**Background**

We build spring coilers for mattress wire. The wire comes off a reel, passes through a bracket and enters the grooved feed rolls. We need the guide bush that sits in that bracket and leads the wire to the rolls. It is a wear spare, fitted by the machine's setter.

**Goals**

- Guide steel wire of 1.3 to 2.4 mm without scratching or shaving it.
- Pass butt welds and scale up to 4.8 mm across.
- Let the wire's centre leave no more than 3 mm off the axis at the exit.
- Catch a hand-held wire end presented up to 6 mm off the axis.
- Offer at least three fresh wear positions before replacement.
- Fit and change by hand, with one hex key.

**Constraints**

- Volume: about 1,000 a year, in a few lots.
- Bracket: plain through hole, 12 H7, 25 mm deep, with a flat face on the reel side. An M6 flat-point set screw at mid-depth is tightened to 2 N m.
- Room: 35 mm diameter and 20 mm length on the reel side of that face; 30 mm from the same face towards the rolls. The exit must clear the bracket.
- Wire: 1 m/s, with 20 to 100 N of back tension, and 300 N when the reel snags. It arrives up to 15 degrees off the axis when running and 30 degrees in a snag.
- A kink may catch and push the bush towards the rolls with the full 300 N. The bush must also stay put when wire is drawn back with 100 N.
- Environment: indoors, with scale dust and drawing soap. Spares must keep on a shelf without rusting.
- Maker: a machine builder's small machining shop. Lots are too small to carry dedicated forming dies.

**Design reasoning**

**What the wire does to the bush**

The bush has no moving parts, so the wire sets the loads. At 100 N and 15 degrees the side load is 100 × sin 15° = 26 N. In a snag it is 300 × sin 30° = 150 N. A kink that catches can add 300 N along the axis, towards the rolls. With a friction coefficient of about 0.15, running drag is 0.15 × 26 = 4 N, or 4 W at 1 m/s. The steel around the wire can carry that away.

These are small forces for a 12 mm steel part. Wear, and what the bush does to the wire's surface, will decide more than strength.

**A sleeve alone cannot catch the wire**

The simplest layout is a plain 12 mm sleeve clamped in the hole. It fails at threading: a 2.4 mm wire held 6 mm off the axis reaches out to 7.2 mm, beyond the sleeve's 6 mm radius. It also has no stop, so a snag would load the set screw alone.

I therefore put a head on the reel side, with a funnel in it and a shoulder against the bracket. Drag and kinks then press the shoulder home. I could make the head as a separate collar and save bar, but that puts a joint in the path of the 300 N thrust. One solid piece avoids it.

**How wide the passage may be**

A bore close to the wire, say 3 mm, would guide well but would stop a 4.8 mm weld. A 5 mm bore leaves only 0.2 mm over that weld. A 7 mm bore lets 1.3 mm wire lie (7 − 1.3)/2 = 2.85 mm off the axis, and its skew carries it past 3 mm at the tip.

I choose 6 mm. The weld has 1.2 mm to spare. The thinnest wire can lie 2.35 mm off the axis in the bore; skewed at about 9 degrees, it leaves the tip about 2.6 mm off. The grooves of the rolls must do the fine guiding. That is the trade for a bore that doesn't jam.

**Funnel and exit**

The funnel wall stands at 30 degrees to the axis. Wire arriving at the worst angle lies along the wall and bears on the throat, not on the outer rim. A pushed wire end would stick only above a friction coefficient of cot 30° = 1.7. At 60 degrees a side that limit drops to 0.58, which a burred end could reach.

The cone is 16 mm across at the face and 8.66 mm deep. An R2 blend opens the mouth to 18.3 mm, and the cone proper begins at a radius of 7.4 mm, just outside the 7.2 mm that the wire end needs. An R5 blend at the throat gives the wire a round surface to slide on.

The exit needs as much care. Straight wire skewed from throat to tip lies at 7 to 9 degrees and would bear on a sharp edge there. I countersink the exit to 7.5 mm at 90 degrees and blend it into the bore with R2. The wire then touches the blend about 1.3 mm inside the tip. It would have to leave at 45 degrees to reach the countersink's outer edge.

**Head, stem and the groove between them**

The head is 30 mm across and 14 mm high. That leaves more than 5 mm of flat face around the mouth and gives the fingers something to pull and turn, if they can reach it. The funnel and its throat blend end 10 mm from the entry face, so they stay inside the head. A 6 mm head would bring the cone under the groove at the stem's root and leave little more than 1 mm of wall there. Chamfers of 0.5 mm break the head's edges.

The stem is 26 mm long, so its tip stands 1 mm clear of the 25 mm bracket. It is 11.99 mm nominal, ground to g6 (11.983 to 11.994). In the H7 hole that gives 0.006 to 0.035 mm of clearance, enough to slide in by hand. A 1 mm chamfer leads it in.

At the root a groove 2 mm wide and 11 mm in diameter lets the grinding wheel run out. Its far side ramps up at 30 degrees. An R0.5 fillet in the corner guards against quench cracks, and it ends at 12 mm diameter, so the bracket's edge doesn't ride on it. The shoulder bears on a flat ring from 12 to 29 mm.

The groove is the weakest section, with 2.5 mm of wall and a section modulus of 119 mm³. Suppose the 150 N acts right out at the entry face, 15 mm away: 150 × 15 / 119 = 19 MPa. If a kink also pushes with 300 N at the mouth's 9 mm radius, the stem sees a nominal (2,250 + 2,700) / 119 = 42 MPa, or 126 MPa if the R0.5 corner triples it. Steel at 60 HRC has a strength well over 1,000 MPa. The thrust on the shoulder is 300 N over 547 mm², or 0.55 MPa.

I leave the stem plain, with no key or flat. The setter can then turn the bush a quarter turn when the wire has cut a track in the throat. Four positions put the tracks 4.2 mm apart across the 6 mm bore, more than the widest wire.

**Steel that stays hard as it wears**

Bronze or soft steel would thread and seat just as well, but hard-drawn wire would cut it quickly. Case-hardened steel is a real option, though an even case in a long 6 mm bore takes care, and the wear eats into it. A carbide insert would wear longer, but it adds a second piece and a fit.

I take bearing steel 100Cr6, hardened through and tempered to 60 HRC. It is as hard under a track as at the surface. The set screw is softer than the stem, so it shouldn't raise a burr that locks the bush in its hole.

**Making a thousand a year**

Heading or sintering tools don't pay at this number, so the bush is turned from sawn 32 mm bar. About two-thirds of the blank becomes swarf, which I accept.

The first set-up faces and turns the head, drills 6 mm through and bores the funnel. The hole is nearly seven diameters deep, so the drill must peck. The second set-up holds the head in soft jaws and turns the stem, groove, countersink and exit blend, leaving 0.15 mm a side on the stem for grinding.

After hardening, only the stem is ground, since it is the only close fit. The passage is polished to about Ra 0.4 with cloth and paste, which its two open ends allow. It needs no reaming, because the wire has 3.6 to 4.7 mm of play. Black oxide and oil finish the bush; the layer is about a micron and doesn't upset the fit.

**Fitting**

There are no bought parts and nothing to assemble. With the machine isolated and the wire secured at the reel, the setter cleans the hole, pushes the stem in until the shoulder seats, tightens the screw, deburrs the wire end and threads it through. The screw lands on the full-diameter part of the stem.

**Check against the brief**

- Wire of 1.3 to 2.4 mm unmarked: to be tested. Every edge it bears on is blended and polished.
- Welds of 4.8 mm: met, with a 6 mm bore.
- Exit within 3 mm of the axis: met, about 2.6 mm for straight 1.3 mm wire, and under 2.9 mm if curved wire leaves at up to 45 degrees. That is for a new bush: a track 0.1 mm deep at the exit uses up nearly all the room for curved wire, so the depth at which to turn or replace it must be set before release.
- Wire end 6 mm off the axis: met; 7.2 mm of reach falls on the cone.
- Three wear positions: met, four.
- Change by hand with one hex key: not shown. The stem slides and only the screw needs a key, but the 35 mm room leaves 2.5 mm around the head. The buyer must say whether fingers can reach it; if not, the head needs a grip at its front.
- Bracket: met, with 23 mm of full-diameter stem in the hole.
- Room: met. The head is 30 by 14 mm in 35 by 20 mm; the stem reaches 26 mm of 30 mm and clears the bracket by 1 mm.
- Snag loads of 150 N sideways and 300 N along the axis: met, at a nominal 42 MPa in the stem with both together (126 MPa with the notch, against well over 1,000 MPa), and a mean of 0.55 MPa on the shoulder.
- Drawing back with 100 N: to be tested. At 2 N m the screw presses with about 2 / (0.2 × 0.006) = 1,700 N; with friction of 0.1 on two faces that holds about 330 N.
- Shelf storage without rust: to be tested; it depends on the oil film.
- Scale dust and drawing soap: to be tested, as they may bind the stem in its 0.006 to 0.035 mm of clearance.
- 1,000 a year without forming dies: met.

Four weak spots remain. Fingers may not reach the head in its 35 mm room. Wear life is unknown until bushes have run. The bore has no lubrication of its own and relies on the soap or oil on the wire. Only the set screw resists a backward pull. I would also measure a bracket before the first lot, since the stem's fit depends on that hole.

design.py (build123d, millimetres) builds the pieces and their assembly, and ends with product, the parts list, where each made piece names the folder of its shop programs. Its other words: order: each copy with the way it comes from, and how far; stands: false if it is held, hung or bolted down; mounted: what a wall, door or bench holds; part_of: the larger machine; yearly: how many are made in a year; spec: the ratings, loads, sizes and flows of such a product.

FILE: design.py
"""Wire feed guide bush of a spring coiler, for wire of 1.3 to 2.4 mm.

The wire enters by the funnel in the head and leaves at the tip. The stem sits in the coiler's
bracket under its set screw, and the wire's drag keeps the shoulder against that bracket.
"""
from math import radians, tan

from build123d import *


LENGTH = 40
HEAD_D = 30
HEAD_H = 14
HEAD_CHAMFER = 0.5
SEAT_D = 12  # ISO 286 H7 hole in the coiler's bracket
STEM_D = SEAT_D - 0.01  # ground to ISO 286 g6 (11.983 to 11.994), fit
TIP_CHAMFER = 1
RELIEF_D = 11  # run-out for the grinding wheel at the shoulder, depth
RELIEF_W = 2
RELIEF_ANGLE = 30
ROOT_R = 0.5  # against quench cracks
BORE_D = 6  # clearance for the wire: drilled, and polished after hardening
EXIT_D = 7.5
EXIT_ANGLE = 90
EXIT_R = 2  # curved or skewed wire leaves over this blend
FUNNEL_D = 16  # wire entry in the head's end face
FUNNEL_ANGLE = 30  # a side
MOUTH_R = 2
THROAT_R = 5  # the wire slides on this blend

RAMP_L = (STEM_D - RELIEF_D) / 2 / tan(radians(RELIEF_ANGLE))
EXIT_L = (EXIT_D - BORE_D) / 2 / tan(radians(EXIT_ANGLE / 2))
FUNNEL_L = (FUNNEL_D - BORE_D) / 2 / tan(radians(FUNNEL_ANGLE))
MATERIAL = "bearing steel 100Cr6"  # hardened and tempered to 60 HRC, grade


def rim(builder, d, z):
    """The round edge of diameter d at height z."""
    return builder.edges().filter_by(GeomType.CIRCLE).sort_by_distance((0, d / 2, z))[0]


def make_guide_bush():
    with BuildPart() as bush:
        # Head
        with BuildSketch():
            Circle(HEAD_D / 2)
        extrude(amount=HEAD_H)
        chamfer(bush.edges().filter_by(GeomType.CIRCLE), HEAD_CHAMFER)

        # Stem
        with BuildSketch(Plane.XY.offset(HEAD_H)):
            Circle(STEM_D / 2)
        extrude(amount=LENGTH - HEAD_H)
        chamfer(rim(bush, STEM_D, LENGTH), TIP_CHAMFER)

        # Relief at the shoulder
        with BuildSketch(Plane.XZ):
            with Locations((0, HEAD_H)):
                Polygon((RELIEF_D / 2, 0), (STEM_D / 2, 0), (STEM_D / 2, RELIEF_W),
                        (RELIEF_D / 2, RELIEF_W - RAMP_L), align=None)
        revolve(axis=Axis.Z, mode=Mode.SUBTRACT)
        fillet(rim(bush, RELIEF_D, HEAD_H), ROOT_R)

        # Wire bore, countersunk and blended at the exit
        with Locations((0, 0, LENGTH)):
            CounterSinkHole(BORE_D / 2, EXIT_D / 2, counter_sink_angle=EXIT_ANGLE)
        fillet(rim(bush, BORE_D, LENGTH - EXIT_L), EXIT_R)

        # Entry funnel
        with BuildSketch(Plane.XZ):
            Polygon((0, 0), (FUNNEL_D / 2, 0), (BORE_D / 2, FUNNEL_L), (0, FUNNEL_L), align=None)
        revolve(axis=Axis.Z, mode=Mode.SUBTRACT)
        fillet(rim(bush, FUNNEL_D, 0), MOUTH_R)
        fillet(rim(bush, BORE_D, FUNNEL_L), THROAT_R)
    return bush.part


if __name__ == "__main__":
    assembly = Compound(children=[
        Location((0, 0, 0)) * make_guide_bush(),  # Guide bush-1
    ])

product = {
    "name": "Spring coiler wire feed guide bush",
    "yearly": 1000,
    "part_of": "spring coiler",
    "pieces": {"Guide bush": {"folder": "guide_bush", "material": MATERIAL, "finish": "blackened steel"}},
    "order": [{"put": ["Guide bush-1"]}],
    "stands": False,
    "mounted": ["Guide bush-1"],  # by its stem, in the coiler's bracket
    "spec": {
        "size": [HEAD_D, HEAD_D, LENGTH],
        "grams": 86,
        "mates": [["Guide bush-1", f"plain shank {SEAT_D} g6"]],
        "loads": [  # assumed pull of the wire at the throat when the reel snags
            {"on": "Guide bush-1", "newtons": 150, "way": [1, 0, 0], "at": [BORE_D / 2, 0, FUNNEL_L]},
            {"on": "Guide bush-1", "newtons": 300, "way": [0, 0, 1], "at": [BORE_D / 2, 0, FUNNEL_L]},
        ],
    },
}
